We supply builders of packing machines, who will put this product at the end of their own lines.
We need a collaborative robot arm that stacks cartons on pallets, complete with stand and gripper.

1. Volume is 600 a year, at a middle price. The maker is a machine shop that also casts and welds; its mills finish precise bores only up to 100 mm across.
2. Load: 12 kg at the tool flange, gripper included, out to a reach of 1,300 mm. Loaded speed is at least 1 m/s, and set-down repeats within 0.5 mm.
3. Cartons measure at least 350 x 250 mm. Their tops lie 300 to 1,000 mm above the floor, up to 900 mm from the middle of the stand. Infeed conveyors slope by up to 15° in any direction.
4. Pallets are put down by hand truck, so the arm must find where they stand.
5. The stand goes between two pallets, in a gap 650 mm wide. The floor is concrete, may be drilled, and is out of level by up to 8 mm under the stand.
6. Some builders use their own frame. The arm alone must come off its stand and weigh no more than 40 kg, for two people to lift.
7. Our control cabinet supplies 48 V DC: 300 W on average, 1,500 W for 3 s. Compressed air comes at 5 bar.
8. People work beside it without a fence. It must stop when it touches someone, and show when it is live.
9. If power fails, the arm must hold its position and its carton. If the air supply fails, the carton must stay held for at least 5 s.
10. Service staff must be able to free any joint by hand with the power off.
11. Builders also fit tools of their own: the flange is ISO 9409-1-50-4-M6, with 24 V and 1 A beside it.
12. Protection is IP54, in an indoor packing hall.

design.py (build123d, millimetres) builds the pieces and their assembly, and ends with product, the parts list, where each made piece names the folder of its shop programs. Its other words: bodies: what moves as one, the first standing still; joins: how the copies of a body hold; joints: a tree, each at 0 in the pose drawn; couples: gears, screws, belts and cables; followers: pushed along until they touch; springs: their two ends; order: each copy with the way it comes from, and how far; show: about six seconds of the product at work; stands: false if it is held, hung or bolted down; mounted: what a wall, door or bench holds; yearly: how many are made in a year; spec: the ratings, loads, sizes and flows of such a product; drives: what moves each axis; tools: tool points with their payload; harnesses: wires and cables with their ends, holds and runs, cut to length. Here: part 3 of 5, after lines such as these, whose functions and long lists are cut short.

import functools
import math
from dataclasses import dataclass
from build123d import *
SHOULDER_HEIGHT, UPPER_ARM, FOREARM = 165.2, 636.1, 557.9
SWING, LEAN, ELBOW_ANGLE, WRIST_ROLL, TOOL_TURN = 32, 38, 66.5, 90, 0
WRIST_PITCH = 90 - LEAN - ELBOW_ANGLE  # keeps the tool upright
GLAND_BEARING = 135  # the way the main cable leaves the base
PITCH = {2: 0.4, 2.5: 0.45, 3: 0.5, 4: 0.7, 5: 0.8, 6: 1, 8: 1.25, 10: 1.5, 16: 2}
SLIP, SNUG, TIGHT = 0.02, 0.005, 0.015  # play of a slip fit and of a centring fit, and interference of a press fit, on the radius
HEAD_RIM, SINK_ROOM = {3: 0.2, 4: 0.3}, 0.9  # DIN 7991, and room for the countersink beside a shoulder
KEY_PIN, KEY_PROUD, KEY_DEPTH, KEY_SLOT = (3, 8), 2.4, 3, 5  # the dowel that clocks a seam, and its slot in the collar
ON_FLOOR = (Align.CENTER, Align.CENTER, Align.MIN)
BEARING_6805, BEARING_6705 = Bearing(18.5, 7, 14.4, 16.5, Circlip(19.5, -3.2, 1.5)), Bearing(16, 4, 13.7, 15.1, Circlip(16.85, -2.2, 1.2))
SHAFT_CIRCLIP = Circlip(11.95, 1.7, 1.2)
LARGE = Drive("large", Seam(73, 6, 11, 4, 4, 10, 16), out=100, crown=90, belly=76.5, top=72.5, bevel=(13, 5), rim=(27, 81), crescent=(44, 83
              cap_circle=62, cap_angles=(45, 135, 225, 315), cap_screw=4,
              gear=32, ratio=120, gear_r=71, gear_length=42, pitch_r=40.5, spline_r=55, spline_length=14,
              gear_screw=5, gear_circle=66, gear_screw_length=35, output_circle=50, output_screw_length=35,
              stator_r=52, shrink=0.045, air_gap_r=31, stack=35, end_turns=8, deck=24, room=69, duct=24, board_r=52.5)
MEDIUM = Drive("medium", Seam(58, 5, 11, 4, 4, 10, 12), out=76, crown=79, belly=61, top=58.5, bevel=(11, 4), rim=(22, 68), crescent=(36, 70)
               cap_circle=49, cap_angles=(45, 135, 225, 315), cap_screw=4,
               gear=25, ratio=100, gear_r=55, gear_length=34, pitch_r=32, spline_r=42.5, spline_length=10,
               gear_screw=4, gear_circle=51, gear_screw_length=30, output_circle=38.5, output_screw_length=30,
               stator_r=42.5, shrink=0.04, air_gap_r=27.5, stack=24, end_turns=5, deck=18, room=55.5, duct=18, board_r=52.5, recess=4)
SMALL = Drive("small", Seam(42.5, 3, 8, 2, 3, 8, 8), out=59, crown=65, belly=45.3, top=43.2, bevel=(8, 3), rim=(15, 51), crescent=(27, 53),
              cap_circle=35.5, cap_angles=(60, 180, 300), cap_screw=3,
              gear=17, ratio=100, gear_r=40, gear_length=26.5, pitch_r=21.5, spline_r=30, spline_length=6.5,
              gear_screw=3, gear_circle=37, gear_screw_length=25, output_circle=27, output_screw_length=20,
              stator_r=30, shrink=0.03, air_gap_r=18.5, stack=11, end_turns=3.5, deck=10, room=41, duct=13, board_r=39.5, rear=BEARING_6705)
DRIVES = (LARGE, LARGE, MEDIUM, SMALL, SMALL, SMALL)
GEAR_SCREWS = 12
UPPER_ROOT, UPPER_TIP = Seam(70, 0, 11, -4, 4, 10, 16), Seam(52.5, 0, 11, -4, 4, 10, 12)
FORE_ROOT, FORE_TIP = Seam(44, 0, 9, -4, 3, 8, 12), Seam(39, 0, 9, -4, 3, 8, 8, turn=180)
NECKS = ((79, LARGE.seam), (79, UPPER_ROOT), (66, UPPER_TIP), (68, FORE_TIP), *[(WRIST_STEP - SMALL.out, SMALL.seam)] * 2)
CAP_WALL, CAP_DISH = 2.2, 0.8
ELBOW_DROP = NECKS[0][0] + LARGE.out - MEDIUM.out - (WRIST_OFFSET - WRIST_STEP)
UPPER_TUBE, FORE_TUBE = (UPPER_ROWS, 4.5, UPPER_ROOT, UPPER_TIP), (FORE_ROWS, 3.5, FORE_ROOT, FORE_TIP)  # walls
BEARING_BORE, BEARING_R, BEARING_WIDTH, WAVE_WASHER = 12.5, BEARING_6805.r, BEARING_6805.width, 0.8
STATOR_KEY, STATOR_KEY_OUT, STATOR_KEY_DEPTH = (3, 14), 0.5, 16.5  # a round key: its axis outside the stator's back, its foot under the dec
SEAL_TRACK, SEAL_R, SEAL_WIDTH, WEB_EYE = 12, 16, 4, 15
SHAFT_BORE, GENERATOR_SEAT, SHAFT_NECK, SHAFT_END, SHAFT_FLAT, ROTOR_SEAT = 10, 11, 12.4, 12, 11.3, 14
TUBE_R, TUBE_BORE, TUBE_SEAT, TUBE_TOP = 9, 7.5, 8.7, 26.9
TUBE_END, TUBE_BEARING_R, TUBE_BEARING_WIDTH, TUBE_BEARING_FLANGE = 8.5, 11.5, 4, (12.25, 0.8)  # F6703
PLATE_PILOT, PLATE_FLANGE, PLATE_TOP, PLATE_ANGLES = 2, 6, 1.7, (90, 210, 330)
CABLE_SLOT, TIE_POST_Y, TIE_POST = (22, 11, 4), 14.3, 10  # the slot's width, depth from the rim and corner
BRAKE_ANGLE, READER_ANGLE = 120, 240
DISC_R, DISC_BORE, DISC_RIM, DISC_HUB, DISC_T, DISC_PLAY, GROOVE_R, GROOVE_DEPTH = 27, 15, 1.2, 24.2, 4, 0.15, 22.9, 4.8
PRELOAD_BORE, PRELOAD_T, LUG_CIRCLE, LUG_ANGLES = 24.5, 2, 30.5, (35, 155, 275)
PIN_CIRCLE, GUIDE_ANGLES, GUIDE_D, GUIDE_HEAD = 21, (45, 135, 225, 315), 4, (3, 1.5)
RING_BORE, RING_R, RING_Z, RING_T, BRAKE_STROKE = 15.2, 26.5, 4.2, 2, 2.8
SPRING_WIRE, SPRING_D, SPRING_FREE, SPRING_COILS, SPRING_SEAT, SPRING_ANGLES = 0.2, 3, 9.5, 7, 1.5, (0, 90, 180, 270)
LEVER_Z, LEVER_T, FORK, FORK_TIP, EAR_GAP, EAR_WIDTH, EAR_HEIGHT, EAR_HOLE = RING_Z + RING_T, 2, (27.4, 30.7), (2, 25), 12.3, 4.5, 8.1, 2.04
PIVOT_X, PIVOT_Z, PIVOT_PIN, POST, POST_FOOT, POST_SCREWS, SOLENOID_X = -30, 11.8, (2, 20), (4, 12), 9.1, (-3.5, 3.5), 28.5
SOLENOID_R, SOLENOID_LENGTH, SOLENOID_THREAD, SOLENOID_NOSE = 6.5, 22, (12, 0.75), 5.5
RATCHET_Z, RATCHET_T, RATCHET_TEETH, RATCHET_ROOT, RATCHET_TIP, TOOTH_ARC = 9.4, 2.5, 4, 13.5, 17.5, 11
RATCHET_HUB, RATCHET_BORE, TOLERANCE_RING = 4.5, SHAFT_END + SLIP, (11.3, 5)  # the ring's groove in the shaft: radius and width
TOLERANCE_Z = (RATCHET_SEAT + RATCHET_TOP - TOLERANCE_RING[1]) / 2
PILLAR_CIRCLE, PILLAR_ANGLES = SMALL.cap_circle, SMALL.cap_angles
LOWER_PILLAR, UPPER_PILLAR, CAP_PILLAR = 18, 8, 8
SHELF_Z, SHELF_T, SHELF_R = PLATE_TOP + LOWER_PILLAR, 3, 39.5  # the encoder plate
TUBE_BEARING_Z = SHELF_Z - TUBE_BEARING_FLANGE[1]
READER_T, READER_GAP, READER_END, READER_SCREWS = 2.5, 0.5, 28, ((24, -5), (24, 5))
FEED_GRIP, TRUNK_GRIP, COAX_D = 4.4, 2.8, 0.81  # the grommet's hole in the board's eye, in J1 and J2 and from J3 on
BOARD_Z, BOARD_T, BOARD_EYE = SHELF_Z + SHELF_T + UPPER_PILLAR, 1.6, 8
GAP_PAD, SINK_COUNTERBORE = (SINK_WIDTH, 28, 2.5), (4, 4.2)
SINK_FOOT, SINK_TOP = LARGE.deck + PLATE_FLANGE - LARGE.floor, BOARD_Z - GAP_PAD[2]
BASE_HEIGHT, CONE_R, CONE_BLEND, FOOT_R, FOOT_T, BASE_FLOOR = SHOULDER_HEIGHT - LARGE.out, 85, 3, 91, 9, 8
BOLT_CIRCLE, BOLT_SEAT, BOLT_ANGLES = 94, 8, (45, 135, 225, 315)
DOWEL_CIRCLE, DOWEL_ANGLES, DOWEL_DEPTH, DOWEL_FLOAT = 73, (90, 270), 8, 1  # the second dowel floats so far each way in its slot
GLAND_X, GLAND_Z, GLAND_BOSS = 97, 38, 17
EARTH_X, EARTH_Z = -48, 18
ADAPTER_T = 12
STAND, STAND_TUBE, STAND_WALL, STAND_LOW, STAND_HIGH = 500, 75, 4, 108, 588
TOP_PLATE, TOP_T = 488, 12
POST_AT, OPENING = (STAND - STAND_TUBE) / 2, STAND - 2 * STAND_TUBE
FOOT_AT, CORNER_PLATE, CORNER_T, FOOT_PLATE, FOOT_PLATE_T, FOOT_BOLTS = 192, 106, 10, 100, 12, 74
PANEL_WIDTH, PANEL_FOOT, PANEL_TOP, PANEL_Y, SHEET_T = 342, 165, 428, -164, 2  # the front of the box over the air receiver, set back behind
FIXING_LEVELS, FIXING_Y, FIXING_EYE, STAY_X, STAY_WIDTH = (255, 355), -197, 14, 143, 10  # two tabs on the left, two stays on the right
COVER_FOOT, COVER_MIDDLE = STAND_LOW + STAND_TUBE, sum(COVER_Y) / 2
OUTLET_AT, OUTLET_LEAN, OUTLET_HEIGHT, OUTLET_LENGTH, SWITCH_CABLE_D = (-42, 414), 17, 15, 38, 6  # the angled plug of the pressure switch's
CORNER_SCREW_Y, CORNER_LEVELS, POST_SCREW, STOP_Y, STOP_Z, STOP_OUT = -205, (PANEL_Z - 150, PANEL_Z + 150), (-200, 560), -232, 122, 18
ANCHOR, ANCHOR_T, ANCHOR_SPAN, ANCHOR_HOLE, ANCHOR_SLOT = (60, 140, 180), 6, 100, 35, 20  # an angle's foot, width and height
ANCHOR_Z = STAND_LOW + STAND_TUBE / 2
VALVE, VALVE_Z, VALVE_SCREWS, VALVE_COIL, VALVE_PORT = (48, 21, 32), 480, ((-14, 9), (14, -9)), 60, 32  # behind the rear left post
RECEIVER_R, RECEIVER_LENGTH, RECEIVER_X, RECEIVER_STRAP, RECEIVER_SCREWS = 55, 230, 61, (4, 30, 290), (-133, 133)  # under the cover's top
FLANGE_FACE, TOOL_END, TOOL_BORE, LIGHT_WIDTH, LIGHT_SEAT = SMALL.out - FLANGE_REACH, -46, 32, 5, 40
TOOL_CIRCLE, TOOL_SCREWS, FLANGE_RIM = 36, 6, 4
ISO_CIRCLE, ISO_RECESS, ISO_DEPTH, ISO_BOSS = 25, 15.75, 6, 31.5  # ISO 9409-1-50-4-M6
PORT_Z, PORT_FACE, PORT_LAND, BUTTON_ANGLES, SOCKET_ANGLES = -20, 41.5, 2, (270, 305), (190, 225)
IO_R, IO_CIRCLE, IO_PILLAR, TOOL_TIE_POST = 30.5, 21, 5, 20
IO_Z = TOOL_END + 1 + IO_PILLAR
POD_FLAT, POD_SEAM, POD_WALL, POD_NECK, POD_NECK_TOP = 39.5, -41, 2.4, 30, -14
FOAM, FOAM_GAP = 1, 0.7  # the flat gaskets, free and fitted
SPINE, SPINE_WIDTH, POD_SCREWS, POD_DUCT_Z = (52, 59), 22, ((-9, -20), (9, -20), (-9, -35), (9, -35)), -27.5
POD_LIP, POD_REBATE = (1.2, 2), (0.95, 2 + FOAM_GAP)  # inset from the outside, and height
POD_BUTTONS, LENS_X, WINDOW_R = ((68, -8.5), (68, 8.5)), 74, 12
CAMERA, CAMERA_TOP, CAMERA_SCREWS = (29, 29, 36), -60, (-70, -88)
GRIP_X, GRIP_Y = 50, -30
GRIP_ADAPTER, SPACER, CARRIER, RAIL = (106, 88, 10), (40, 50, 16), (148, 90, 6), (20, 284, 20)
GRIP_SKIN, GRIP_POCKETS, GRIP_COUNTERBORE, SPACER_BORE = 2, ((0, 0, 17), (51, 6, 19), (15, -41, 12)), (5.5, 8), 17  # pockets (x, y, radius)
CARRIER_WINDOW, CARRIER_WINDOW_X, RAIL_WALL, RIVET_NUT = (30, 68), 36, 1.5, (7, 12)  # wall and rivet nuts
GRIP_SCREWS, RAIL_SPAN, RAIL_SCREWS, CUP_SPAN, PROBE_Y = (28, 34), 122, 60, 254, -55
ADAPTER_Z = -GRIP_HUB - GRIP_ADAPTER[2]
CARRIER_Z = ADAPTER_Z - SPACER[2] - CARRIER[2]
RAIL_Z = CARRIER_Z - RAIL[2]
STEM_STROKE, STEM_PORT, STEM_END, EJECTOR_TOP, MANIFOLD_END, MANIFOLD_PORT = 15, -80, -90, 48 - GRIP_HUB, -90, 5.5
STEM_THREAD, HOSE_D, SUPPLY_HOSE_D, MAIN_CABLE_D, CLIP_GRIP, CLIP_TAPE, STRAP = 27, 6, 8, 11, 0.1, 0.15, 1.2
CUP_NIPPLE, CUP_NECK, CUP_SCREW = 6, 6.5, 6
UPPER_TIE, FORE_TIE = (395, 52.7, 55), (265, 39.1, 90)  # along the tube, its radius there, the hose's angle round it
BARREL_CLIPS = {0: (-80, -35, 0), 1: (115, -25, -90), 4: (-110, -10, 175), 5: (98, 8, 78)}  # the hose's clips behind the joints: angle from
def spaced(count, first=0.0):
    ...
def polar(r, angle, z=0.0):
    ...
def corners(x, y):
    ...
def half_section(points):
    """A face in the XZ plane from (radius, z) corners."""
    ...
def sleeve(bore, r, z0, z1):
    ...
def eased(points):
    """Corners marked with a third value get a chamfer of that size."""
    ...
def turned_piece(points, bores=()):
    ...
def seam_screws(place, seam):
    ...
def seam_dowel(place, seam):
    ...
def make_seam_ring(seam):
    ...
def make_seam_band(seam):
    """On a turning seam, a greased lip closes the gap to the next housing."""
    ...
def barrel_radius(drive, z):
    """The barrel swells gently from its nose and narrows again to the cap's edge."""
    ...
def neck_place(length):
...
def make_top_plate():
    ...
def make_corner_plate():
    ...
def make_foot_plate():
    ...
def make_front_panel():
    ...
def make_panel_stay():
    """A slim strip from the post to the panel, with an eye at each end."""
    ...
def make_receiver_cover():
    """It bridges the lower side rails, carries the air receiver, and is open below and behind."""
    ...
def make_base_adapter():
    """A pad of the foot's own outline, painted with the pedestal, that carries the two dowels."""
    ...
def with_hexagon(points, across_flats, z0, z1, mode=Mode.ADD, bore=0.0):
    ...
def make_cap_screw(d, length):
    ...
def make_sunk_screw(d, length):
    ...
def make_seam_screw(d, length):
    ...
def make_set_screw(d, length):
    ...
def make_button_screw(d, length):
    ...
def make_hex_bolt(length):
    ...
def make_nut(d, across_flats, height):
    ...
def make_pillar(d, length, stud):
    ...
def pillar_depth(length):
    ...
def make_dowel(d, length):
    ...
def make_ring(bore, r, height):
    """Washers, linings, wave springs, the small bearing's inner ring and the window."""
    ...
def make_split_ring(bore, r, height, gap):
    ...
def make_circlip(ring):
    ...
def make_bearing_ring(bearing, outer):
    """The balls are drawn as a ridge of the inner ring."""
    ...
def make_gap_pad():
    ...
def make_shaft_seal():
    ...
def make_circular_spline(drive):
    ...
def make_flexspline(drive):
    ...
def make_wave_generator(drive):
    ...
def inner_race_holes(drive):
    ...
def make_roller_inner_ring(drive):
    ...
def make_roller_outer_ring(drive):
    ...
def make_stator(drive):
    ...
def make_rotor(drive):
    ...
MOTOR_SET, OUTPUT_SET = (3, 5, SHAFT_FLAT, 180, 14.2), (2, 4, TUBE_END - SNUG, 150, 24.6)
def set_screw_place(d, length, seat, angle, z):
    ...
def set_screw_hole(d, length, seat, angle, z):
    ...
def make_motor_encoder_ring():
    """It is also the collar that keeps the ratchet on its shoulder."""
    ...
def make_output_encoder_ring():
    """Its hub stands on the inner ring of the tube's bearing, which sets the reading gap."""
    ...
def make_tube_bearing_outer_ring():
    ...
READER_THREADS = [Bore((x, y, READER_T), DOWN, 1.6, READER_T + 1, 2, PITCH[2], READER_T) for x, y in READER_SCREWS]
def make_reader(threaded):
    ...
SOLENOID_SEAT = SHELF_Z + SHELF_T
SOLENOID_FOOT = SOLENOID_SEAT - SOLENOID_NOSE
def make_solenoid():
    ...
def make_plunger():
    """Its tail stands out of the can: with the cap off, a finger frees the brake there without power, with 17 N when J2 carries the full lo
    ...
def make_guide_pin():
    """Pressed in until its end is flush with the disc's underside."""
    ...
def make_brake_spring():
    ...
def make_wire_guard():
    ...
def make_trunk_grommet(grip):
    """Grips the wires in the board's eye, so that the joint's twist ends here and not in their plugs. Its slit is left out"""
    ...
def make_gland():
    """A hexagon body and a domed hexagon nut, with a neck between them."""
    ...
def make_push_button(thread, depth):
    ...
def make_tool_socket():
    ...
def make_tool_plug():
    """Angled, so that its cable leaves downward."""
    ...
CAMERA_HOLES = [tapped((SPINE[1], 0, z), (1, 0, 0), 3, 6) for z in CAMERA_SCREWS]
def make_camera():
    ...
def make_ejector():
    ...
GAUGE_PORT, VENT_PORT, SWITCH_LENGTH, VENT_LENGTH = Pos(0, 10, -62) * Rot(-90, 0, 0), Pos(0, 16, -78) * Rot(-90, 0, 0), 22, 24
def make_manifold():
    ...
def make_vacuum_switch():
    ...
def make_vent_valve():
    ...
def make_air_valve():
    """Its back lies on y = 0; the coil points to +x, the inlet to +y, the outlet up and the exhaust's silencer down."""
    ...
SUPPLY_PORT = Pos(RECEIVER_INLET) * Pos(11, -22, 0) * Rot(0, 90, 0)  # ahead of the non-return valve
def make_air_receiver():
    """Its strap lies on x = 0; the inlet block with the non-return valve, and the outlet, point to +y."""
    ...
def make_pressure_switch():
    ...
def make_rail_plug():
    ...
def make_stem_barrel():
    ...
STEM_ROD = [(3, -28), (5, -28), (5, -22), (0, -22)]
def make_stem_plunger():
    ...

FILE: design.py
def make_suction_cup():
    return turned_piece([(3.85, 0), (9, 0), (9, -4.5), (19, -9), (19, -11), (12, -15), (21, -21), (21, -22), (19.5, -22), (9, -15), (16.5, -10), (8.5, -CUP_NECK), (3.85, -CUP_NECK)])


def make_cup_screw():
    """Hollow; it seats on the stem's nipple, and its head, twice as wide as the cup's bore, clamps the neck from inside."""
    return with_hexagon(eased([(1.3, -CUP_SCREW), (2.5, -CUP_SCREW), (2.5, 0), (8, 0), (8, 2, 0.8), (1.3, 2)]), 3, -1, 2, Mode.SUBTRACT)


def make_probe():
    """The sensor is the plunger of a fifth stem, and gives way to the carton."""
    return turned_piece([(0, STEM_END - 4), (12, STEM_END - 4), (12, STEM_END + 2), (4, STEM_END + 6), (4, -60), (3, -60), *STEM_ROD])


def make_levelling_foot():
    return with_hexagon([(0, 0), (25, 0), (25, 6), (12, 16), (8, 16), (8, STAND_LOW - 3), (0, STAND_LOW - 3)], 17, 16, 26)


OUTLET_THREAD, OUTLET_FLANGE, OUTLET_NOSE = 8, 2, 8


def make_panel_socket():
    return with_hexagon(sleeve(0, 6, -OUTLET_THREAD, OUTLET_NOSE), 16, 0, OUTLET_FLANGE)


def make_panel_plug():
    """Angled; its tapering bend guard points to +x."""
    with BuildPart() as plug:
        revolve(half_section(eased([(6, OUTLET_FLANGE + 0.5), (7.5, OUTLET_FLANGE + 0.5), (7.5, OUTLET_HEIGHT + 8, 1.5), (0, OUTLET_HEIGHT + 8), (0, OUTLET_NOSE), (6, OUTLET_NOSE)])), Axis.Z)
        with Locations(Pos(0, 0, OUTLET_HEIGHT) * neck_place(0)):
            Cone(6, 4.5, OUTLET_LENGTH, align=ON_FLOOR)
    return plug.part


def clip_height(d):
    return d / 2 + 2


def make_cable_clip(d):
    """Holds the main cable beside the pedestal, or the air hose behind it and the joints"""
    with BuildPart() as clip:
        Box(2, d + 13, d + 13, align=(Align.MIN, Align.CENTER, Align.CENTER))
        with Locations((clip_height(d), 0, 0)):
            Cylinder(d / 2 + STRAP, 10)
            Cylinder(d / 2 - CLIP_GRIP, 10, mode=Mode.SUBTRACT)
    return clip.part


def hose_offset(r):
    return r + STRAP + HOSE_D / 2


def make_hose_tie(r):
    """A strap round the tube with a second loop that grips the hose."""
    with BuildPart() as tie:
        with BuildSketch():
            Circle(r + STRAP)
            with Locations((hose_offset(r), 0)):
                Circle(HOSE_D / 2 + STRAP)
                Circle(HOSE_D / 2 - CLIP_GRIP, mode=Mode.SUBTRACT)
            with Locations(Rot(0, 0, -60) * Pos(r + 3, 0)):
                Rectangle(5, 9)
            Circle(r, mode=Mode.SUBTRACT)
        extrude(amount=3, both=True)
    return tie.part


# ---------------------------------------------------------------- where everything lies
BASE = Pos(0, 0, STAND_HIGH + TOP_T + ADAPTER_T) * Rot(0, 0, GLAND_BEARING)
SEAM_1 = BASE * Pos(0, 0, BASE_HEIGHT)
JOINT_1 = SEAM_1 * Rot(0, 0, 90 + SWING - GLAND_BEARING) * Pos(0, 0, LARGE.out)
SEAM_2 = JOINT_1 * neck_place(NECKS[0][0])
JOINT_2 = SEAM_2 * Rot(0, 0, 180 - LEAN) * Pos(0, 0, LARGE.out)
JOINT_3 = JOINT_2 * Pos(UPPER_ARM, 0, 0) * Rot(0, 0, 180)
SEAM_3 = JOINT_3 * Pos(0, 0, -MEDIUM.out) * Rot(0, 0, 180 - ELBOW_ANGLE)
JOINT_4 = SEAM_3 * Pos(FOREARM, 0, -ELBOW_DROP) * Rot(0, 180, 0)
SEAM_4 = JOINT_4 * Pos(0, 0, -SMALL.out) * Rot(0, 0, 180 + WRIST_PITCH)
JOINT_5 = SEAM_4 * neck_place(NECKS[4][0]).inverse()
SEAM_5 = JOINT_5 * Pos(0, 0, -SMALL.out) * Rot(0, 0, WRIST_ROLL)
JOINT_6 = SEAM_5 * neck_place(NECKS[5][0]).inverse()
SEAM_6 = JOINT_6 * Pos(0, 0, -SMALL.out) * Rot(0, 0, 180 + TOOL_TURN)
JOINTS, SEAMS = (JOINT_1, JOINT_2, JOINT_3, JOINT_4, JOINT_5, JOINT_6), (SEAM_1, SEAM_2, SEAM_3, SEAM_4, SEAM_5, SEAM_6)
OUTPUTS = tuple(seam * Pos(0, 0, d.out) for seam, d in zip(SEAMS, DRIVES))  # as JOINTS, but turning with the output
FLOORS = tuple(joint * Pos(0, 0, d.floor) for joint, d in zip(JOINTS, DRIVES))
UPPER, FORE = JOINT_2 * neck_place(0), SEAM_3 * Pos(0, 0, -ELBOW_DROP) * neck_place(0)
FIXED_SEAMS = ((JOINT_2 * neck_place(NECKS[1][0]), UPPER_ROOT), (JOINT_3 * neck_place(NECKS[2][0]), UPPER_TIP),
               (SEAM_3 * ELBOW_ENDS[1][0], FORE_ROOT), (JOINT_4 * neck_place(NECKS[3][0]), FORE_TIP))
TOOL = SEAM_6
GRIPPER = TOOL * Pos(0, 0, FLANGE_FACE) * Rot(0, 0, -GRIP_TURN)
FRAME = GRIPPER * Pos(GRIP_X, GRIP_Y, 0)
STEMS = [FRAME * Pos(x, y, RAIL_Z) * Rot(0, 0, math.degrees(math.atan2(-y, -x))) for x, y in corners(RAIL_SPAN / 2, CUP_SPAN / 2)]
PROBE = FRAME * Pos(RAIL_SPAN / 2, PROBE_Y, RAIL_Z)
TIES = [tube * Rot(0, 0, angle) * Pos(0, 0, z) for tube, (z, _, angle) in ((UPPER, UPPER_TIE), (FORE, FORE_TIE))]
TOOL_PORTS = [TOOL * Rot(0, 0, a) * Pos(0, 0, PORT_Z) * neck_place(PORT_FACE) for a, *_ in PORTS]
TOOL_TIE = TOOL * Rot(0, 0, PILLAR_ANGLES[0]) * Pos(IO_CIRCLE, 0, IO_Z + BOARD_T)
CLIP = Pos(-STAND / 2, -95, STAND_HIGH - 55) * Rot(0, 0, 180)
VALVE_SEAT = Pos(-POST_AT, STAND / 2, VALVE_Z)
RECEIVER = Pos(0, COVER_MIDDLE, PANEL_TOP - SHEET_T) * Rot(0, 90, 0)
OUTLET = Pos(OUTLET_AT[0], PANEL_Y, OUTLET_AT[1]) * Rot(90, 0, OUTLET_LEAN - 90)
HOSE_CLIPS = [VALVE_SEAT * Pos(17, 0, 94) * Rot(0, 40, 0) * Rot(0, 0, 90),
              *(JOINTS[k] * Rot(0, 0, angle) * Pos(barrel_radius(DRIVES[k], z) + CLIP_TAPE, 0, z) * Rot(turn, 0, 0) for k, (angle, z, turn) in BARREL_CLIPS.items())]
FEET = [Pos(x, y, 0) for x, y in corners(FOOT_AT, FOOT_AT)]
RAILS = [Rot(0, 0, a) * Pos(-OPENING / 2, -POST_AT, z) * Rot(0, 90, 0) for a in spaced(4) for z in (ANCHOR_Z, STAND_HIGH - STAND_TUBE / 2)]

ANCHORED, ANCHORS = (2, 6), [Rot(0, 0, a) * Pos(-OPENING / 2, 0, 0) for a in (180, 0)]  # the lower rails right and left, and their angles
ANCHOR_BOLTS = [anchor * Pos(0, side * ANCHOR_SPAN / 2, ANCHOR_Z) * neck_place(ANCHOR_T) for anchor in ANCHORS for side in (-1, 1)]
STOPS = [Pos(side * STAND / 2, STOP_Y, STOP_Z) * Rot(0, 90 * side, 0) for side in (-1, 1)]
CORNER_SCREWS = [Pos(side * OPENING / 2, CORNER_SCREW_Y, z) * Rot(0, -90 * side, 0) for side in (-1, 1) for z in CORNER_LEVELS]
FOOT_PLATE_Z = STAND_LOW - CORNER_T - FOOT_PLATE_T
POST_FIXINGS = [Pos(side * (OPENING / 2 - SHEET_T), FIXING_Y, z) * Rot(0, -90 * side, 0) for side in (-1, 1) for z in FIXING_LEVELS]
STAY_FIXINGS = [Pos(STAY_X, PANEL_Y - SHEET_T, z) * Rot(90, 0, 0) for z in FIXING_LEVELS]
RECEIVER_FIXINGS = [Pos(x, y, PANEL_TOP) for x, y in RECEIVER_POINTS]
FLIP, BRAKE_SIDE, READER_SIDE = Rot(180, 0, 0), Rot(0, 0, BRAKE_ANGLE), Rot(0, 0, READER_ANGLE)


def point(place, x=0.0, y=0.0, z=0.0):
    return [round(v, 3) for v in (place * Pos(x, y, z)).position]


def way(place, x=0.0, y=0.0, z=1.0):
    return [round(v, 6) for v in ((place * Pos(x, y, z)).position - place.position).normalized()]


def circle(r, angles, z, turn=Location()):
    return [Pos(polar(r, a, z)) * turn for a in angles]


def copies(piece, frames, places=(Location(),)):
    return [frame * place * piece for frame in frames for place in places]


def of(drive, frames=JOINTS):
    return [frame for frame, d in zip(frames, DRIVES) if d is drive]


def gear_screws(d):
    return copies(make_cap_screw(d.gear_screw, d.gear_screw_length), of(d), circle(d.gear_circle, spaced(GEAR_SCREWS, 15), d.race_front, FLIP))


def output_screws(d):
    return copies(make_cap_screw(d.gear_screw, d.output_screw_length), of(d, SEAMS), circle(d.output_circle, spaced(d.seam.screws), d.seam.seat, FLIP))


BRAKE_SIZES = (SMALL, *DRIVES[1:])  # J1 takes the wrists' wave spring


def wave_springs(d):
    return [floor * Pos(0, 0, -GROOVE_DEPTH) * make_ring(GROOVE_R + 0.3, DISC_R, GROOVE_DEPTH) for floor, size in zip(FLOORS, BRAKE_SIZES) if size is d]


def cap_pillar_size(d):
    return (3, CAP_PILLAR, 5) if d is SMALL else (4, d.cap_seat - plate_seat(d), 14)


def cap_pillars(d):
    return copies(make_pillar(*cap_pillar_size(d)), of(d), circle(d.cap_circle, d.cap_angles, d.cap_seat - cap_pillar_size(d)[1]))


def cap_screws(*drives):
    return [c for d in drives for c in copies(make_cap_screw(d.cap_screw, 8), of(d), circle(d.cap_circle, d.cap_angles, d.cap_seat + CAP_WALL))]


def shaft_bearings(size, outer):
    seats = [joint * Pos(0, 0, z) for joint, d in zip(JOINTS, DRIVES) for z, bearing in ((d.front_bearing, BEARING_6805), (d.rear_bearing, d.rear)) if bearing is size]
    return copies(make_bearing_ring(size, outer), seats)


def bore_circlips(size):
    return [joint * Pos(0, 0, d.rear_bearing - size.circlip.t) * make_circlip(size.circlip) for joint, d in zip(JOINTS, DRIVES) if d.rear is size]


ALL_SEAMS = [*zip(SEAMS, (d.seam for d in DRIVES)), *FIXED_SEAMS]

if __name__ == "__main__":
    assembly = Compound(children=[
        Pos(-POST_AT, -POST_AT, STAND_LOW) * make_stand_post(post_holes(1)),  # Left post-1
        Pos(POST_AT, -POST_AT, STAND_LOW) * make_stand_post(post_holes(-1)),  # Right post-1
        Pos(POST_AT, POST_AT, STAND_LOW) * make_stand_post(),  # Rear post-1
        Pos(-POST_AT, POST_AT, STAND_LOW) * make_stand_post(VALVE_HOLES),  # Valve post-1
        *copies(make_stand_rail(), [place for n, place in enumerate(RAILS) if n not in ANCHORED]),  # Stand rail
        *copies(make_stand_rail(ANCHOR_RAIL_HOLES), [RAILS[n] for n in ANCHORED]),  # Anchor rail
        Pos(0, 0, STAND_HIGH) * make_top_plate(),  # Top plate-1
        *copies(make_corner_plate(), FEET, [Pos(0, 0, STAND_LOW - CORNER_T)]),  # Corner plate
        *copies(make_foot_plate(), FEET, [Pos(0, 0, FOOT_PLATE_Z)]),  # Foot plate
        *copies(make_hex_bolt(20), FEET, [Pos(x, y, FOOT_PLATE_Z) * FLIP for x, y in FOOT_POINTS]),  # Foot plate bolt
        *copies(make_levelling_foot(), FEET),  # Levelling foot
        *copies(make_nut(16, 24, 14.8), FEET, [Pos(0, 0, FOOT_PLATE_Z) * FLIP]),  # Foot nut
        *copies(make_anchor_angle(), ANCHORS),  # Anchor angle
        *copies(make_ring(4.2, 8, 1.6), ANCHOR_BOLTS),  # Anchor angle washer
        *copies(make_hex_bolt(16), ANCHOR_BOLTS, [Pos(0, 0, 1.6)]),  # Anchor angle bolt
        *copies(make_hex_bolt(30), STOPS, [Pos(0, 0, STOP_OUT)]),  # Pallet stop
        *copies(make_nut(8, 13, 6.8), STOPS),  # Pallet stop nut
        *copies(make_cap_screw(6, 10), CORNER_SCREWS),  # Corner screw
        Pos(POST_SCREW[0], -STAND / 2, POST_SCREW[1]) * Rot(90, 0, 0) * make_button_screw(5, 8),  # Post screw-1
        Location() * make_front_panel(),  # Front panel-1
        *copies(make_panel_stay(), [Pos(0, 0, z) for z in FIXING_LEVELS]),  # Panel stay
        *copies(make_cap_screw(5, 10), POST_FIXINGS + STAY_FIXINGS),  # Panel screw
        *copies(make_nut(5, 8, 4.7), STAY_FIXINGS, [Pos(0, 0, -2 * SHEET_T) * FLIP]),  # Panel nut
        OUTLET * make_panel_socket(),  # Panel socket-1
        OUTLET * Pos(0, 0, -SHEET_T) * FLIP * make_nut(12, 15, 3),  # Panel socket nut-1
        OUTLET * make_panel_plug(),  # Panel plug-1
        Location() * make_receiver_cover(),  # Receiver cover-1
        *copies(make_cap_screw(5, 10), [Pos(x, y, COVER_FOOT + SHEET_T) for x, y in COVER_POINTS]),  # Cover screw
        BASE * Pos(0, 0, -ADAPTER_T) * make_base_adapter(),  # Base adapter-1
        *copies(make_dowel(6, 16), [*(BASE * p for p in circle(DOWEL_CIRCLE, DOWEL_ANGLES, -10)), GRIPPER * Pos(GRIP_DOWEL) * Pos(0, 0, -11)]),  # Dowel
        BASE * make_base(),  # Base-1
        *copies(make_ring(5.25, 10, 2), [BASE], circle(BOLT_CIRCLE, BOLT_ANGLES, BOLT_SEAT)),  # Base washer
        *copies(make_cap_screw(10, 35), [BASE], circle(BOLT_CIRCLE, BOLT_ANGLES, BOLT_SEAT + 2)),  # Base bolt
        BASE * Pos(0, 0, GLAND_Z) * neck_place(GLAND_X) * make_gland(),  # Cable gland-1
        CLIP * make_cable_clip(MAIN_CABLE_D),  # Cable clip-1
        *copies(make_cable_clip(HOSE_D), HOSE_CLIPS),  # Hose clip
        VALVE_SEAT * make_air_valve(),  # Air valve-1
        *copies(make_cap_screw(4, 25), [VALVE_SEAT], [Pos(x, VALVE[1], z) * Rot(-90, 0, 0) for x, z in VALVE_SCREWS]),  # Valve screw
        RECEIVER * make_air_receiver(),  # Air receiver-1
        *copies(make_button_screw(5, 12), RECEIVER_FIXINGS),  # Receiver screw
        *copies(make_nut(5, 8, 4.7), RECEIVER_FIXINGS, [Pos(0, 0, -SHEET_T - RECEIVER_STRAP[0]) * FLIP]),  # Receiver nut
        RECEIVER * SUPPLY_PORT * make_pressure_switch(),  # Pressure switch-1
        BASE * Pos(EARTH_X, 0, EARTH_Z + 0.8) * make_cap_screw(4, 8),  # Earth screw-1

        JOINT_1 * make_housing(LARGE, *NECKS[0]),  # Shoulder housing-1
        JOINT_2 * make_housing(LARGE, *NECKS[1]),  # Upper arm housing-1
        UPPER * make_link_tube(*UPPER_TUBE),  # Upper arm tube-1
        JOINT_3 * make_housing(MEDIUM, *NECKS[2]),  # Elbow housing-1
        SEAM_3 * make_elbow_bend(),  # Elbow bend-1
        FORE * make_link_tube(*FORE_TUBE),  # Forearm tube-1
        JOINT_4 * make_housing(SMALL, *NECKS[3]),  # Forearm housing-1
        *copies(make_housing(SMALL, *NECKS[4]), JOINTS[4:]),  # Wrist housing
        *[p * make_seam_screw(4, 10) for place, seam in ALL_SEAMS if seam.screw == 4 for p in seam_screws(place, seam)],  # Seam screw M4
        *[p * make_seam_screw(3, 8) for place, seam in ALL_SEAMS if seam.screw == 3 for p in seam_screws(place, seam)],  # Seam screw M3
        *[seam_dowel(place, seam) * make_dowel(*KEY_PIN) for place, seam in ALL_SEAMS],  # Seam dowel
        FIXED_SEAMS[0][0] * make_seam_band(UPPER_ROOT),  # Upper arm root band-1
        FIXED_SEAMS[1][0] * make_seam_band(UPPER_TIP),  # Upper arm tip band-1
        FIXED_SEAMS[2][0] * make_seam_band(FORE_ROOT),  # Forearm root band-1
        FIXED_SEAMS[3][0] * make_seam_band(FORE_TIP),  # Forearm tip band-1

        *copies(make_cap(LARGE), of(LARGE)),  # Cap large
        *copies(make_cap_gasket(LARGE), of(LARGE)),  # Cap gasket large
        *copies(make_seam_ring(LARGE.seam), of(LARGE, SEAMS)),  # Seam ring large
        *copies(make_seam_band(LARGE.seam), of(LARGE, SEAMS)),  # Seam band large
        *copies(make_output_flange(LARGE), of(LARGE, SEAMS)),  # Output flange large
        *copies(make_cable_tube(LARGE), of(LARGE, OUTPUTS)),  # Cable tube large
        *copies(make_motor_shaft(LARGE), of(LARGE)),  # Motor shaft large
        *copies(make_bearing_plate(LARGE), of(LARGE)),  # Bearing plate large
        *copies(make_circular_spline(LARGE), of(LARGE, OUTPUTS)),  # Circular spline large
        *copies(make_flexspline(LARGE), of(LARGE)),  # Flexspline large
        *copies(make_wave_generator(LARGE), of(LARGE)),  # Wave generator large
        *copies(make_roller_inner_ring(LARGE), of(LARGE, OUTPUTS)),  # Roller inner ring large
        *copies(make_roller_outer_ring(LARGE), of(LARGE)),  # Roller outer ring large
        *copies(make_stator(LARGE), of(LARGE)),  # Stator large
        *copies(make_rotor(LARGE), of(LARGE)),  # Rotor large
        *gear_screws(LARGE),  # Gear screw large
        *output_screws(LARGE),  # Output screw large
        *cap_pillars(LARGE),  # Cap pillar large
        *wave_springs(LARGE),  # Wave spring large

        *copies(make_cap(MEDIUM), of(MEDIUM)),  # Cap medium
        *copies(make_cap_gasket(MEDIUM), of(MEDIUM)),  # Cap gasket medium
        *copies(make_seam_ring(MEDIUM.seam), of(MEDIUM, SEAMS)),  # Seam ring medium
        *copies(make_seam_band(MEDIUM.seam), of(MEDIUM, SEAMS)),  # Seam band medium
        *copies(make_output_flange(MEDIUM), of(MEDIUM, SEAMS)),  # Output flange medium
        *copies(make_cable_tube(MEDIUM), of(MEDIUM, OUTPUTS)),  # Cable tube medium
        *copies(make_motor_shaft(MEDIUM), of(MEDIUM)),  # Motor shaft medium
        *copies(make_bearing_plate(MEDIUM), of(MEDIUM)),  # Bearing plate medium
        *copies(make_circular_spline(MEDIUM), of(MEDIUM, OUTPUTS)),  # Circular spline medium
        *copies(make_flexspline(MEDIUM), of(MEDIUM)),  # Flexspline medium
        *copies(make_wave_generator(MEDIUM), of(MEDIUM)),  # Wave generator medium
        *copies(make_roller_inner_ring(MEDIUM), of(MEDIUM, OUTPUTS)),  # Roller inner ring medium
        *copies(make_roller_outer_ring(MEDIUM), of(MEDIUM)),  # Roller outer ring medium
        *copies(make_stator(MEDIUM), of(MEDIUM)),  # Stator medium
        *copies(make_rotor(MEDIUM), of(MEDIUM)),  # Rotor medium
        *gear_screws(MEDIUM),  # Gear screw medium
        *output_screws(MEDIUM),  # Output screw medium
        *cap_pillars(MEDIUM),  # Cap pillar medium
        *wave_springs(MEDIUM),  # Wave spring medium

        *copies(make_cap(SMALL), of(SMALL)),  # Cap small
        *copies(make_cap_gasket(SMALL), of(SMALL)),  # Cap gasket small
        *copies(make_seam_ring(SMALL.seam), of(SMALL, SEAMS)),  # Seam ring small
        *copies(make_seam_band(SMALL.seam), of(SMALL, SEAMS)),  # Seam band small
        *copies(make_output_flange(SMALL), of(SMALL, SEAMS)),  # Output flange small
        *copies(make_cable_tube(SMALL), of(SMALL, OUTPUTS)),  # Cable tube small
        *copies(make_motor_shaft(SMALL), of(SMALL)),  # Motor shaft small
        *copies(make_bearing_plate(SMALL), of(SMALL)),  # Bearing plate small
        *copies(make_circular_spline(SMALL), of(SMALL, OUTPUTS)),  # Circular spline small
        *copies(make_flexspline(SMALL), of(SMALL)),  # Flexspline small
        *copies(make_wave_generator(SMALL), of(SMALL)),  # Wave generator small
        *copies(make_roller_inner_ring(SMALL), of(SMALL, OUTPUTS)),  # Roller inner ring small
        *copies(make_roller_outer_ring(SMALL), of(SMALL)),  # Roller outer ring small
        *copies(make_stator(SMALL), of(SMALL)),  # Stator small
        *copies(make_rotor(SMALL), of(SMALL)),  # Rotor small
        *gear_screws(SMALL),  # Gear screw small
        *output_screws(SMALL),  # Output screw small
        *cap_pillars(SMALL),  # Cap pillar small
        *wave_springs(SMALL),  # Wave spring small

        *cap_screws(LARGE, MEDIUM),  # Cap screw M4
        *cap_screws(SMALL),  # Cap screw M3
        *copies(make_cap_screw(3, 14), of(SMALL), circle(SMALL.cap_circle, PLATE_ANGLES, plate_seat(SMALL))),  # Bearing plate screw
        *shaft_bearings(BEARING_6805, False),  # Bearing inner ring
        *shaft_bearings(BEARING_6805, True),  # Bearing outer ring
        *shaft_bearings(BEARING_6705, False),  # Wrist bearing inner ring
        *shaft_bearings(BEARING_6705, True),  # Wrist bearing outer ring
        *bore_circlips(BEARING_6805),  # Bearing circlip
        *bore_circlips(BEARING_6705),  # Wrist bearing circlip
        *[joint * Pos(0, 0, d.rear_shoulder) * make_circlip(SHAFT_CIRCLIP) for joint, d in zip(JOINTS, DRIVES)],  # Shaft circlip
        *[joint * Pos(stator_key_hole(d).at) * Pos(0, 0, -STATOR_KEY_DEPTH) * make_dowel(*STATOR_KEY) for joint, d in zip(JOINTS, DRIVES)],  # Stator key
        *[joint * Pos(0, 0, d.front_bearing - WAVE_WASHER) * make_ring(SEAL_R, BEARING_R - 0.1, WAVE_WASHER) for joint, d in zip(JOINTS, DRIVES)],  # Bearing wave washer
        *[joint * Pos(0, 0, d.web_front) * make_shaft_seal() for joint, d in zip(JOINTS, DRIVES)],  # Shaft seal
        *[output * Pos(0, 0, d.gear_face) * make_ring(TUBE_R - 0.25, SHAFT_END - 0.5, 1.4) for output, d in zip(OUTPUTS, DRIVES)],  # Tube seal
        *[joint * Pos(d.slot_x, TIE_POST_Y, plate_seat(d)) * make_pillar(3, TIE_POST, 5) for joint, d in zip(JOINTS, DRIVES)],  # Tie post
        *copies(make_brake_disc(), FLOORS),  # Brake disc
        *copies(make_ring(PRELOAD_BORE, DISC_R, PLATE_TOP - DISC_RIM), FLOORS, [Pos(0, 0, DISC_RIM)]),  # Brake lining
        *copies(make_preload_plate(), FLOORS, [Pos(0, 0, PLATE_TOP)]),  # Preload plate
        *copies(make_button_screw(3, 6), FLOORS, circle(LUG_CIRCLE, LUG_ANGLES, PLATE_TOP + PRELOAD_T)),  # Preload screw
        *copies(make_brake_spring(), FLOORS, circle(PIN_CIRCLE, SPRING_ANGLES, SPRING_SEAT)),  # Brake spring
        *copies(make_guide_pin(), FLOORS, circle(PIN_CIRCLE, GUIDE_ANGLES, 0)),  # Guide pin
        *copies(make_sliding_ring(), FLOORS, [Pos(0, 0, RING_Z)]),  # Sliding ring
        *copies(make_split_ring(TOLERANCE_RING[0], RATCHET_BORE + TIGHT, TOLERANCE_RING[1] - 0.2, 6), FLOORS, [Pos(0, 0, TOLERANCE_Z + 0.1)]),  # Tolerance ring
        *copies(make_ratchet(), FLOORS, [Pos(0, 0, RATCHET_Z)]),  # Ratchet
        *copies(make_brake_lever(), FLOORS, [BRAKE_SIDE * Pos(0, 0, LEVER_Z)]),  # Brake lever
        *copies(make_pivot_post(), FLOORS, [BRAKE_SIDE * Pos(PIVOT_X, 0, 0)]),  # Pivot post
        *copies(make_dowel(*PIVOT_PIN), FLOORS, [BRAKE_SIDE * Pos(PIVOT_X, PIVOT_PIN[1] / 2, PIVOT_Z) * Rot(90, 0, 0)]),  # Pivot pin
        *copies(make_cap_screw(2, 6), FLOORS, [BRAKE_SIDE * Pos(PIVOT_X, y, SOLENOID_SEAT) for y in POST_SCREWS]),  # Pivot post screw
        *copies(make_solenoid(), FLOORS, [BRAKE_SIDE * Pos(SOLENOID_X, 0, 0)]),  # Solenoid
        *copies(make_plunger(), FLOORS, [BRAKE_SIDE * Pos(SOLENOID_X, 0, 0)]),  # Solenoid rod
        *copies(make_motor_encoder_ring(), FLOORS),  # Motor encoder ring
        *copies(make_output_encoder_ring(), FLOORS),  # Output encoder ring
        *copies(make_set_screw(*MOTOR_SET[:2]), FLOORS, [set_screw_place(*MOTOR_SET)]),  # Motor ring screw
        *copies(make_set_screw(*OUTPUT_SET[:2]), FLOORS, [set_screw_place(*OUTPUT_SET)]),  # Output ring screw
        *copies(make_ring(TUBE_END, 9.5, TUBE_BEARING_WIDTH), FLOORS, [Pos(0, 0, TUBE_BEARING_Z)]),  # Tube bearing inner ring
        *copies(make_tube_bearing_outer_ring(), FLOORS, [Pos(0, 0, TUBE_BEARING_Z)]),  # Tube bearing outer ring
        *copies(make_encoder_plate(), FLOORS, [Pos(0, 0, SHELF_Z)]),  # Encoder plate
        *copies(make_reader(True), FLOORS, [READER_SIDE * Pos(0, 0, SHELF_Z - READER_T)]),  # Motor encoder reader
        *copies(make_reader(False), FLOORS, [READER_SIDE * Pos(0, 0, SOLENOID_SEAT)]),  # Output encoder reader

        *copies(make_cap_screw(2, 8), FLOORS, [READER_SIDE * Pos(x, y, SOLENOID_SEAT + READER_T) for x, y in READER_SCREWS]),  # Reader screw
        *copies(make_pillar(3, LOWER_PILLAR, 5), FLOORS, circle(PILLAR_CIRCLE, PILLAR_ANGLES, PLATE_TOP)),  # Lower pillar
        *copies(make_pillar(3, UPPER_PILLAR, 8), FLOORS, circle(PILLAR_CIRCLE, PILLAR_ANGLES, SOLENOID_SEAT)),  # Upper pillar
        *copies(make_heat_bridge(), FLOORS[:3]),  # Heat bridge
        *copies(make_cap_screw(4, 30), FLOORS[:3], [Pos(x, y, SINK_TOP - SINK_COUNTERBORE[1]) for x, y in SINK_POINTS]),  # Heat bridge screw
        *copies(make_gap_pad(), FLOORS[:3], [Pos(0, 0, SINK_TOP)]),  # Thermal pad
        *copies(make_servo_board(LARGE), FLOORS[:2], [Pos(0, 0, BOARD_Z)]),  # Arm servo board
        FLOORS[2] * Pos(0, 0, BOARD_Z) * make_servo_board(MEDIUM),  # Elbow servo board-1
        *copies(make_servo_board(SMALL), FLOORS[3:], [Pos(0, 0, BOARD_Z)]),  # Wrist servo board
        *copies(make_button_screw(3, 5), [*(f * p for f in FLOORS[:3] for p in circle(PILLAR_CIRCLE, PILLAR_ANGLES, BOARD_Z + BOARD_T)), *(TOOL * p for p in circle(IO_CIRCLE, PILLAR_ANGLES[1:], IO_Z + BOARD_T))]),  # Board screw
        *copies(make_wire_guard(), [p for seam, floor, d in zip(SEAMS, FLOORS, DRIVES) for p in (seam * Pos(0, 0, d.seam.seat) * FLIP, floor * Pos(0, 0, TUBE_TOP))]),  # Wire guard
        *copies(make_trunk_grommet(FEED_GRIP), FLOORS[:2], [Pos(0, 0, BOARD_Z)]),  # Feed grommet
        *copies(make_trunk_grommet(TRUNK_GRIP), FLOORS[2:], [Pos(0, 0, BOARD_Z)]),  # Trunk grommet

        TOOL * make_tool_body(),  # Tool body-1
        TOOL * make_light_ring(),  # Light ring-1
        *copies(make_light_ring_gasket(), [TOOL], [Pos(0, 0, z - (FOAM - FOAM_GAP) / 2) for z in (TOOL_END, LIGHT_TOP)]),  # Light ring gasket
        TOOL * make_tool_flange(),  # Tool flange-1
        *copies(make_sunk_screw(3, 10), [TOOL], circle(TOOL_CIRCLE, spaced(TOOL_SCREWS, 30), TOOL_END - FLANGE_RIM, FLIP)),  # Tool flange screw
        *copies(make_pillar(3, IO_PILLAR, 5), [TOOL], circle(IO_CIRCLE, PILLAR_ANGLES, IO_Z - IO_PILLAR)),  # IO pillar
        TOOL * Pos(0, 0, IO_Z) * make_io_board(),  # IO board-1
        TOOL_TIE * make_pillar(3, TOOL_TIE_POST, 5),  # Tool tie post-1
        *copies(make_push_button(12, 11), TOOL_PORTS[:2]),  # Tool button
        *copies(make_tool_socket(), TOOL_PORTS[2:3]),  # Digital socket
        *copies(make_tool_socket(), TOOL_PORTS[3:]),  # Analog socket
        *copies(make_tool_plug(), TOOL_PORTS[2:3]),  # Probe plug
        *copies(make_tool_plug(), TOOL_PORTS[3:]),  # Switch plug
        TOOL * make_pod_bracket(),  # Pod bracket-1
        TOOL * make_pod_neck_seal(),  # Pod neck seal-1
        TOOL * Pos(0, 0, POD_SEAM + POD_LIP[1]) * make_pod_gasket(),  # Pod gasket-1
        *copies(make_button_screw(3, 25), [TOOL], [Pos(SPINE[1], y, z) * Rot(0, 90, 0) for y, z in POD_SCREWS]),  # Pod bracket screw
        TOOL * make_camera(),  # Camera-1
        *copies(make_button_screw(3, 12), [TOOL], [Pos(SPINE[0], 0, z) * Rot(0, -90, 0) for z in CAMERA_SCREWS]),  # Camera screw
        TOOL * make_pod_hood(),  # Pod hood-1
        TOOL * make_pod_cup(),  # Pod cup-1
        TOOL * Pos(LENS_X, 0, SPINE_END) * make_ring(0, WINDOW_R + 2, 1.5),  # Camera window-1
        *copies(make_button_screw(3, 8), [TOOL], [Pos(SPINE_X, 0, SPINE_TOP + POD_WALL), Pos(SPINE_X, 0, SPINE_END - POD_WALL) * FLIP]),  # Pod screw
        *copies(make_push_button(8, 10), [TOOL], [Pos(x, y, KEY_SEAT) for x, y in POD_BUTTONS]),  # Pod button
        *copies(make_nut(8, 10, 2), [TOOL], [Pos(x, y, SPINE_TOP) * FLIP for x, y in POD_BUTTONS]),  # Pod button nut

        GRIPPER * Pos(0, 0, ADAPTER_Z) * make_gripper_adapter(),  # Gripper adapter-1
        *copies(make_cap_screw(6, 20), [GRIPPER], circle(ISO_CIRCLE, GRIP_BOLTS, ADAPTER_Z + GRIP_COUNTERBORE[1], FLIP)),  # Adapter screw
        FRAME * Pos(0, 0, CARRIER_Z + CARRIER[2]) * make_gripper_spacer(),  # Gripper spacer-1
        FRAME * Pos(0, 0, CARRIER_Z) * make_gripper_carrier(),  # Gripper carrier-1
        *copies(make_cap_screw(5, 30), [FRAME], [Pos(x, y, CARRIER_Z) * FLIP for x, y in GRIP_POINTS]),  # Carrier screw
        *copies(make_gripper_rail(), [FRAME], [Pos(x, 0, RAIL_Z) for x in (-RAIL_SPAN / 2, RAIL_SPAN / 2)]),  # Gripper rail
        *copies(make_rail_plug(), [FRAME], [Pos(x, y, RAIL_Z + RAIL[2] / 2) * Rot(math.copysign(90, -y), 0, 0) for x, y in corners(RAIL_SPAN / 2, RAIL[1] / 2)]),  # Rail plug
        *copies(make_ring(2.5, RIVET_NUT[0] / 2 + TIGHT, RIVET_NUT[1]), [FRAME], [Pos(x, y, CARRIER_Z - RIVET_NUT[1]) for x, y in RAIL_POINTS]),  # Rail nut
        *copies(make_button_screw(5, 16), [FRAME], [Pos(x, y, CARRIER_Z + CARRIER[2]) for x, y in RAIL_POINTS]),  # Rail screw
        *copies(make_stem_barrel(), STEMS),  # Stem barrel
        *copies(make_stem_plunger(), STEMS),  # Stem plunger
        *copies(make_suction_cup(), STEMS, [Pos(0, 0, STEM_END)]),  # Suction cup
        *copies(make_cup_screw(), STEMS, [Pos(0, 0, STEM_END - CUP_NIPPLE) * FLIP]),  # Cup screw
        PROBE * make_stem_barrel(),  # Sensor barrel-1
        PROBE * make_probe(),  # Carton sensor-1
        *copies(make_nut(10, 16, 5), [*STEMS, PROBE], [Pos(0, 0, RAIL[2])]),  # Stem nut
        FRAME * make_ejector(),  # Ejector-1
        FRAME * make_manifold(),  # Manifold-1
        FRAME * GAUGE_PORT * make_vacuum_switch(),  # Vacuum switch-1
        FRAME * VENT_PORT * make_vent_valve(),  # Vent valve-1
        TIES[0] * make_hose_tie(UPPER_TIE[1]),  # Upper arm tie-1
        TIES[1] * make_hose_tie(FORE_TIE[1]),  # Forearm tie-1
    ])

# ---------------------------------------------------------------- the product
DARK, CAP_GREY, LIGHT_GREY, SILVER, TEAL = "#55545a paint", "#403f43 plastic", "#9a9fad paint", "#a9acb8 paint", "#3c6876 paint"
CAST, BAR, PLATE, STEEL, BRAKE_STEEL, SHEET, RUBBER = "aluminium A356", "aluminium 6061-T6", "aluminium 5052-H32", "mild steel S235", "steel C45", "stainless steel 304", "rubber NBR"
pieces, joins, joints, couples, drives, followers, springs, order = {}, [], [], [], [], [], [], []


def made(material, finish, *names):
    for name in names:
        pieces[name] = {"folder": name.lower().replace(" ", "_"), "material": material, "finish": finish}


def bought(what, *names, **more):
    for name in names:
        pieces[name] = {"bought": what, **more}


def thread(male, d, start, end, pitch=None):
    return {"male": male, "d": d, "pitch": pitch or PITCH[d], "from": [0, 0, start], "to": [0, 0, end]}


def threads_of(bores):
    return [{"male": False, "d": b.thread, "pitch": b.pitch, "from": list(b.at), "to": list(Vector(b.at) + Vector(b.along) * b.thread_depth)} for b in bores]


def bought_pillar(name, d, length, stud):
    bought(f"hexagon spacer M{d}x{length:g}, male and female", name, material="steel", finish="nickel", grams=round(0.018 * d * d * length, 1),
           threads=[thread(True, d, 0, -stud), thread(False, d, length, length - pillar_depth(length))])


made(STEEL, TEAL, "Left post", "Right post", "Rear post", "Valve post", "Stand rail", "Anchor rail", "Top plate", "Corner plate", "Foot plate")
made(STEEL, "black paint", "Anchor angle")
made(PLATE, "#545154 paint", "Front panel")
made(PLATE, "#1c1b19 paint", "Receiver cover")
made(CAST, LIGHT_GREY, "Base", "Elbow bend")
made(CAST, DARK, "Shoulder housing", "Upper arm housing", "Elbow housing", "Forearm housing", "Wrist housing", "Upper arm tube", "Forearm tube")
made(RUBBER, "black rubber", "Upper arm root band", "Upper arm tip band", "Forearm root band", "Forearm tip band")
made(BAR, "aluminium", "Tool flange", "Pod bracket", "Gripper carrier", "Encoder plate")
made(BAR, TEAL, "Base adapter")
made(BAR, LIGHT_GREY, "Tool body")
made(BAR, "black paint", "Gripper adapter", "Gripper spacer")
made(SHEET, "stainless steel", "Brake lever", "Panel stay")
made(BRAKE_STEEL, "blackened steel", "Ratchet", "Brake disc", "Preload plate", "Sliding ring")
made("brass C360", "brass", "Pivot post")
made("spring steel", "steel", "Brake spring")
made("FR4", "green plastic", "Arm servo board", "Elbow servo board", "Wrist servo board", "IO board")
made("aluminium 6063-T6", "aluminium", "Heat bridge", "Gripper rail")
made("foam", "light grey plastic", "Light ring gasket", "Pod gasket")  # closed-cell
made(RUBBER, "grey rubber", "Pod neck seal")
made("PC-ABS", SILVER, "Pod hood", "Pod cup")
made("PC", "clear", "Light ring")

GEAR_PARTS = ("Circular spline", "Flexspline", "Wave generator", "Roller inner ring", "Roller outer ring")
GEAR_GRAMS = {LARGE: (440, 160, 400, 850, 950), MEDIUM: (170, 95, 170, 380, 450), SMALL: (60, 45, 45, 150, 200)}
MOTORS = {LARGE: (3.2, 5.6, 1190, 375), MEDIUM: (1.75, 3.1, 555, 245), SMALL: (0.52, 0.9, 150, 35)}  # lasting and peak N m, grams of stator and rotor
GEAR_TORQUES = {LARGE: (281, 459, 892), MEDIUM: (140, 204, 369), SMALL: (39, 54, 110)}  # lasting, repeated peak and momentary N m; the two larger are of the high-torque series
# With 12 kg on the flange (the 1.2 kg gripper and a 10.8 kg carton) the level arm asks 266 N m of J2 and 125 of J3. Gears and motors (75% through the gear) bear that
# without end, and the peak at which the drives limit the current brings the tool to 1.3 m/s in 0.4 s.
RATINGS = {LARGE: (281, 380, 120), MEDIUM: (132, 175, 180), SMALL: (39, 54, 180)}  # at the joint: lasting and peak N m, degrees a second
CLUTCH_NEWTONS = {LARGE: 215, MEDIUM: 110, SMALL: 36}
for d in (LARGE, MEDIUM, SMALL):
    made("PC-ABS", CAP_GREY, f"Cap {d.name}")
    made(RUBBER, "black rubber", f"Cap gasket {d.name}", f"Seam band {d.name}")
    made(BAR, "aluminium", f"Seam ring {d.name}", f"Output flange {d.name}", f"Cable tube {d.name}", f"Bearing plate {d.name}")
    made("alloy steel 42CrMo4", "steel", f"Motor shaft {d.name}")
    for part, grams in zip(GEAR_PARTS, GEAR_GRAMS[d]):
        bought(f"strain wave reducer size {d.gear}, {d.ratio}:1, {GEAR_TORQUES[d][0]} Nm, hollow hat type with crossed roller bearing", f"{part} {d.name}",
               material="steel", finish="steel", grams=grams)
    pieces[f"Roller inner ring {d.name}"]["threads"] = threads_of(inner_race_holes(d))
    motor = f"frameless brushless servo motor {2 * d.stator_r:g} mm, 48 V, {MOTORS[d][0]} Nm, {MOTORS[d][1]} Nm peak"
    bought(motor, f"Stator {d.name}", material="steel", finish="copper", grams=MOTORS[d][2])
    bought(motor, f"Rotor {d.name}", material="steel", finish="nickel", grams=MOTORS[d][3])
    bought(f"ISO4762 M{d.gear_screw}x{d.gear_screw_length}", f"Gear screw {d.name}")
    bought(f"ISO4762 M{d.gear_screw}x{d.output_screw_length}", f"Output screw {d.name}")
    bought(f"crest-to-crest wave spring for a 54 mm bore, {CLUTCH_NEWTONS[d]} N at {GROOVE_DEPTH} mm, 10.3 mm free", f"Wave spring {d.name}",
           material="spring steel", finish="blackened steel", grams=round(1.5 * CLUTCH_NEWTONS[d] ** (1 / 3)))
    bought_pillar(f"Cap pillar {d.name}", *cap_pillar_size(d))

# Gear and output screws are of class 12.9, seam screws 10.9, the others 8.8. All screws, pillars and solenoids in the arm go in with medium threadlocker,
# but none is used on the caps and the pod, whose PC-ABS it would crack: their screws have a dry nylon patch.
for what, *names in (("ISO4017 M8x20", "Foot plate bolt"), ("ISO4032 M16", "Foot nut"), ("ISO4762 M5x10", "Panel screw", "Cover screw"), ("ISO2338 6x16", "Dowel"), ("ISO7089 M10", "Base washer"),
                     ("ISO4762 M10x35", "Base bolt"), ("ISO4762 M4x8", "Earth screw", "Cap screw M4"), ("ISO4762 M3x8", "Cap screw M3"), ("ISO2338 3x8", "Seam dowel"),
                     ("ISO7089 M8", "Anchor angle washer"), ("ISO4017 M8x16", "Anchor angle bolt"), ("ISO4017 M8x30", "Pallet stop"), ("ISO4032 M8", "Pallet stop nut"), ("ISO7380 M5x8", "Post screw"),
                     ("ISO4026 M3x5", "Motor ring screw"), ("ISO4026 M2x4", "Output ring screw"), ("ISO4762 M3x14", "Bearing plate screw"), ("BEARING 6805", "Bearing inner ring", "Bearing outer ring"),
                     ("ISO7380 M3x6", "Preload screw"), ("ISO7380 M3x5", "Board screw"), ("ISO4762 M4x25", "Valve screw"), ("ISO2338 2x20", "Pivot pin"), ("ISO4762 M2x6", "Pivot post screw"),
                     ("ISO4762 M2x8", "Reader screw"), ("ISO10642 M3x10", "Tool flange screw"), ("ISO7380 M3x25", "Pod bracket screw"), ("ISO7380 M3x12", "Camera screw"),
                     ("ISO2338 3x14", "Stator key"), ("ISO4762 M4x30", "Heat bridge screw"), ("ISO7380 M5x12", "Receiver screw"), ("ISO4032 M5", "Panel nut", "Receiver nut"),
                     ("ISO7380 M3x8", "Pod screw"), ("ISO4762 M6x20", "Adapter screw"), ("ISO4762 M5x30", "Carrier screw"), ("ISO7380 M5x16", "Rail screw"), ("ISO4035 M10x1", "Stem nut")):
    bought(what, *names)
bought("ISO4762 M6x10", "Corner screw", finish="blackened steel")
for size, length in ((4, 10), (3, 8)):
    bought(f"countersunk socket screw M{size}x{length} with {2 * size} mm head, DIN 7991", f"Seam screw M{size}", material="steel", finish="blackened steel", grams=round(0.007 * size * size * length, 1),
           threads=[thread(True, size, -size / 2 - HEAD_RIM[size], -length)])
bought_pillar("Lower pillar", 3, LOWER_PILLAR, 5)
bought_pillar("Upper pillar", 3, UPPER_PILLAR, 8)
bought_pillar("Tie post", 3, TIE_POST, 5)
bought_pillar("IO pillar", 3, IO_PILLAR, 5)
bought_pillar("Tool tie post", 3, TOOL_TIE_POST, 5)
bought("levelling foot M16, 50 mm pad", "Levelling foot", material="steel", finish="blackened steel", grams=320, threads=[thread(True, 16, 60, STAND_LOW - 3)])
bought("M12 panel socket, 4 poles, 30 V 4 A", "Panel socket", material="brass", finish="nickel", grams=12,
       threads=[thread(True, 12, 0, -OUTLET_THREAD, 1), thread(True, 12, OUTLET_FLANGE, OUTLET_NOSE, 1)])
bought("panel nut M12x1", "Panel socket nut", material="brass", finish="nickel", grams=2, threads=[thread(False, 12, 0, 3, 1)])
bought("angled M12 plug, 4 poles, field-wireable", "Panel plug", material="PVC", finish="black plastic", grams=14, threads=[thread(False, 12, OUTLET_FLANGE + 0.5, OUTLET_NOSE, 1)])
bought("cable gland M20x1.5, IP68", "Cable gland", material="PA6", finish="black plastic", grams=12, threads=[thread(True, 20, 0, -10, 1.5)])
for name, size in (("Cable clip", MAIN_CABLE_D), ("Hose clip", HOSE_D)):
    bought(f"self-adhesive cable clip {size} mm", name, material="PA6", finish="black plastic", grams=2)
bought("radial shaft seal 24x32x4 NBR", "Shaft seal", material=RUBBER, finish="black rubber", grams=2)
bought("wave washer for a 37 mm bearing, 40 N at 0.8 mm, 2.2 mm free", "Bearing wave washer", material="spring steel", finish="blackened steel", grams=0.6)
bought("flanged thin ball bearing F6703, 17x23x4", "Tube bearing inner ring", "Tube bearing outer ring", material="bearing steel 100Cr6", finish="steel", grams=2.2)
bought("thin ball bearing 6705, 25x32x4", "Wrist bearing inner ring", "Wrist bearing outer ring", material="bearing steel 100Cr6", finish="steel", grams=3.5)
for name, size, grams in (("Bearing circlip", "DIN 472 groove, 37x1.5", 4), ("Wrist bearing circlip", "DIN 472 groove, 32x1.2", 2), ("Shaft circlip", "DIN 471 groove, 25x1.2", 1.3)):
    bought(f"flat wire circlip for a {size}", name, material="spring steel", finish="blackened steel", grams=grams, flexible=True)
bought("slip tolerance ring 24x4.8, split spring strip, slips at 6 Nm", "Tolerance ring", material="stainless spring steel 301", finish="stainless steel", grams=0.7, flexible=True)
bought("felt sealing ring 17.5x23x1.4", "Tube seal", material="felt", finish="grey felt", grams=0.1)  # keeps the gear's grease out of the hollow shaft
bought("friction lining 49x54x0.5, friction 0.4", "Brake lining", material="phenolic laminate", finish="brown plastic", grams=0.5)
bought("headed dowel pin 4 m6 x 15, hardened", "Guide pin", material="steel", finish="steel", grams=1.8)
bought("tubular push solenoid 13 mm with hand pin, 48 V, 100 ohm, 1.5 W holding, 1.5 N at 6 mm, 4 N closed", "Solenoid", material="steel", finish="zinc steel", grams=15,
       threads=[thread(True, SOLENOID_THREAD[0], SOLENOID_SEAT, SOLENOID_FOOT, SOLENOID_THREAD[1])])
bought(pieces["Solenoid"]["bought"], "Solenoid rod", material="steel", finish="steel", grams=3.7)
# The motor's encoder gives the rotor's angle at power-up. The joint's counts its turns, and keeps the count without power, while the brake holds.
bought("magnetic absolute ring encoder 17 bit, 24 mm bore, 3.3 V", "Motor encoder ring", material="aluminium", finish="blackened steel", grams=7, threads=threads_of([set_screw_hole(*MOTOR_SET)]))
bought(pieces["Motor encoder ring"]["bought"], "Motor encoder reader", material="PBT-GF30", finish="black plastic", grams=1.5, threads=threads_of(READER_THREADS))
bought("magnetic absolute ring encoder 19 bit with non-volatile turn counter, 17 mm bore, 3.3 V", "Output encoder ring", material="aluminium", finish="blackened steel", grams=6,
       threads=threads_of([set_screw_hole(*OUTPUT_SET)]))
bought(pieces["Output encoder ring"]["bought"], "Output encoder reader", material="PBT-GF30", finish="black plastic", grams=1.5)
bought("rubber cable bush 15x13", "Wire guard", material=RUBBER, finish="black rubber", grams=0.4)
for name, grip in (("Feed grommet", FEED_GRIP), ("Trunk grommet", TRUNK_GRIP)):
    bought(f"split rubber grommet for a 16 mm hole, bore {grip}", name, material=RUBBER, finish="black rubber", grams=1)
bought("thermal gap pad 25x28x3, 6 W/mK", "Thermal pad", material="silicone", finish="grey rubber", grams=6)
bought("sealed push button M12, 24 V 0.1 A", "Tool button", material="stainless steel", finish="stainless steel", grams=7, threads=[thread(True, 12, 0, -11, 0.75)])
bought("sealed push button M8, 24 V 0.1 A", "Pod button", material="stainless steel", finish="stainless steel", grams=3, threads=[thread(True, 8, 0, -10, 0.5)])
bought("panel nut M8x0.5", "Pod button nut", material="brass", finish="nickel", grams=0.6, threads=[thread(False, 8, 0, 2, 0.5)])
for name, plug, poles in (("Digital socket", "Probe plug", 8), ("Analog socket", "Switch plug", 5)):
    bought(f"M8 panel socket, {poles} poles, 30 V 1.5 A, with leads", name, material="brass", finish="nickel", grams=6, threads=[thread(True, 8, 0, -11, 0.5), thread(True, 8, 2, 7, 1)])
    bought(f"angled M8 plug, {poles} poles, field-wireable", plug, material="PVC", finish="black plastic", grams=5, threads=[thread(False, 8, 2.5, 7, 1)])
bought("5 megapixel autofocus GMSL2 camera with ring light, 12 V 2 W over its coax", "Camera", material="aluminium", finish="black paint", grams=55, threads=threads_of(CAMERA_HOLES))
bought("blind rivet nut M5, knurled, flush head", "Rail nut", material="steel", finish="zinc steel", grams=1.7, threads=[thread(False, 5, RIVET_NUT[1], 0)])
bought("end plug for square tube 20x1.5", "Rail plug", material="PP", finish="#b4b6bc plastic", grams=1.2)
bought("glass window 28x1.5", "Camera window", material="glass", finish="clear", grams=2.3)
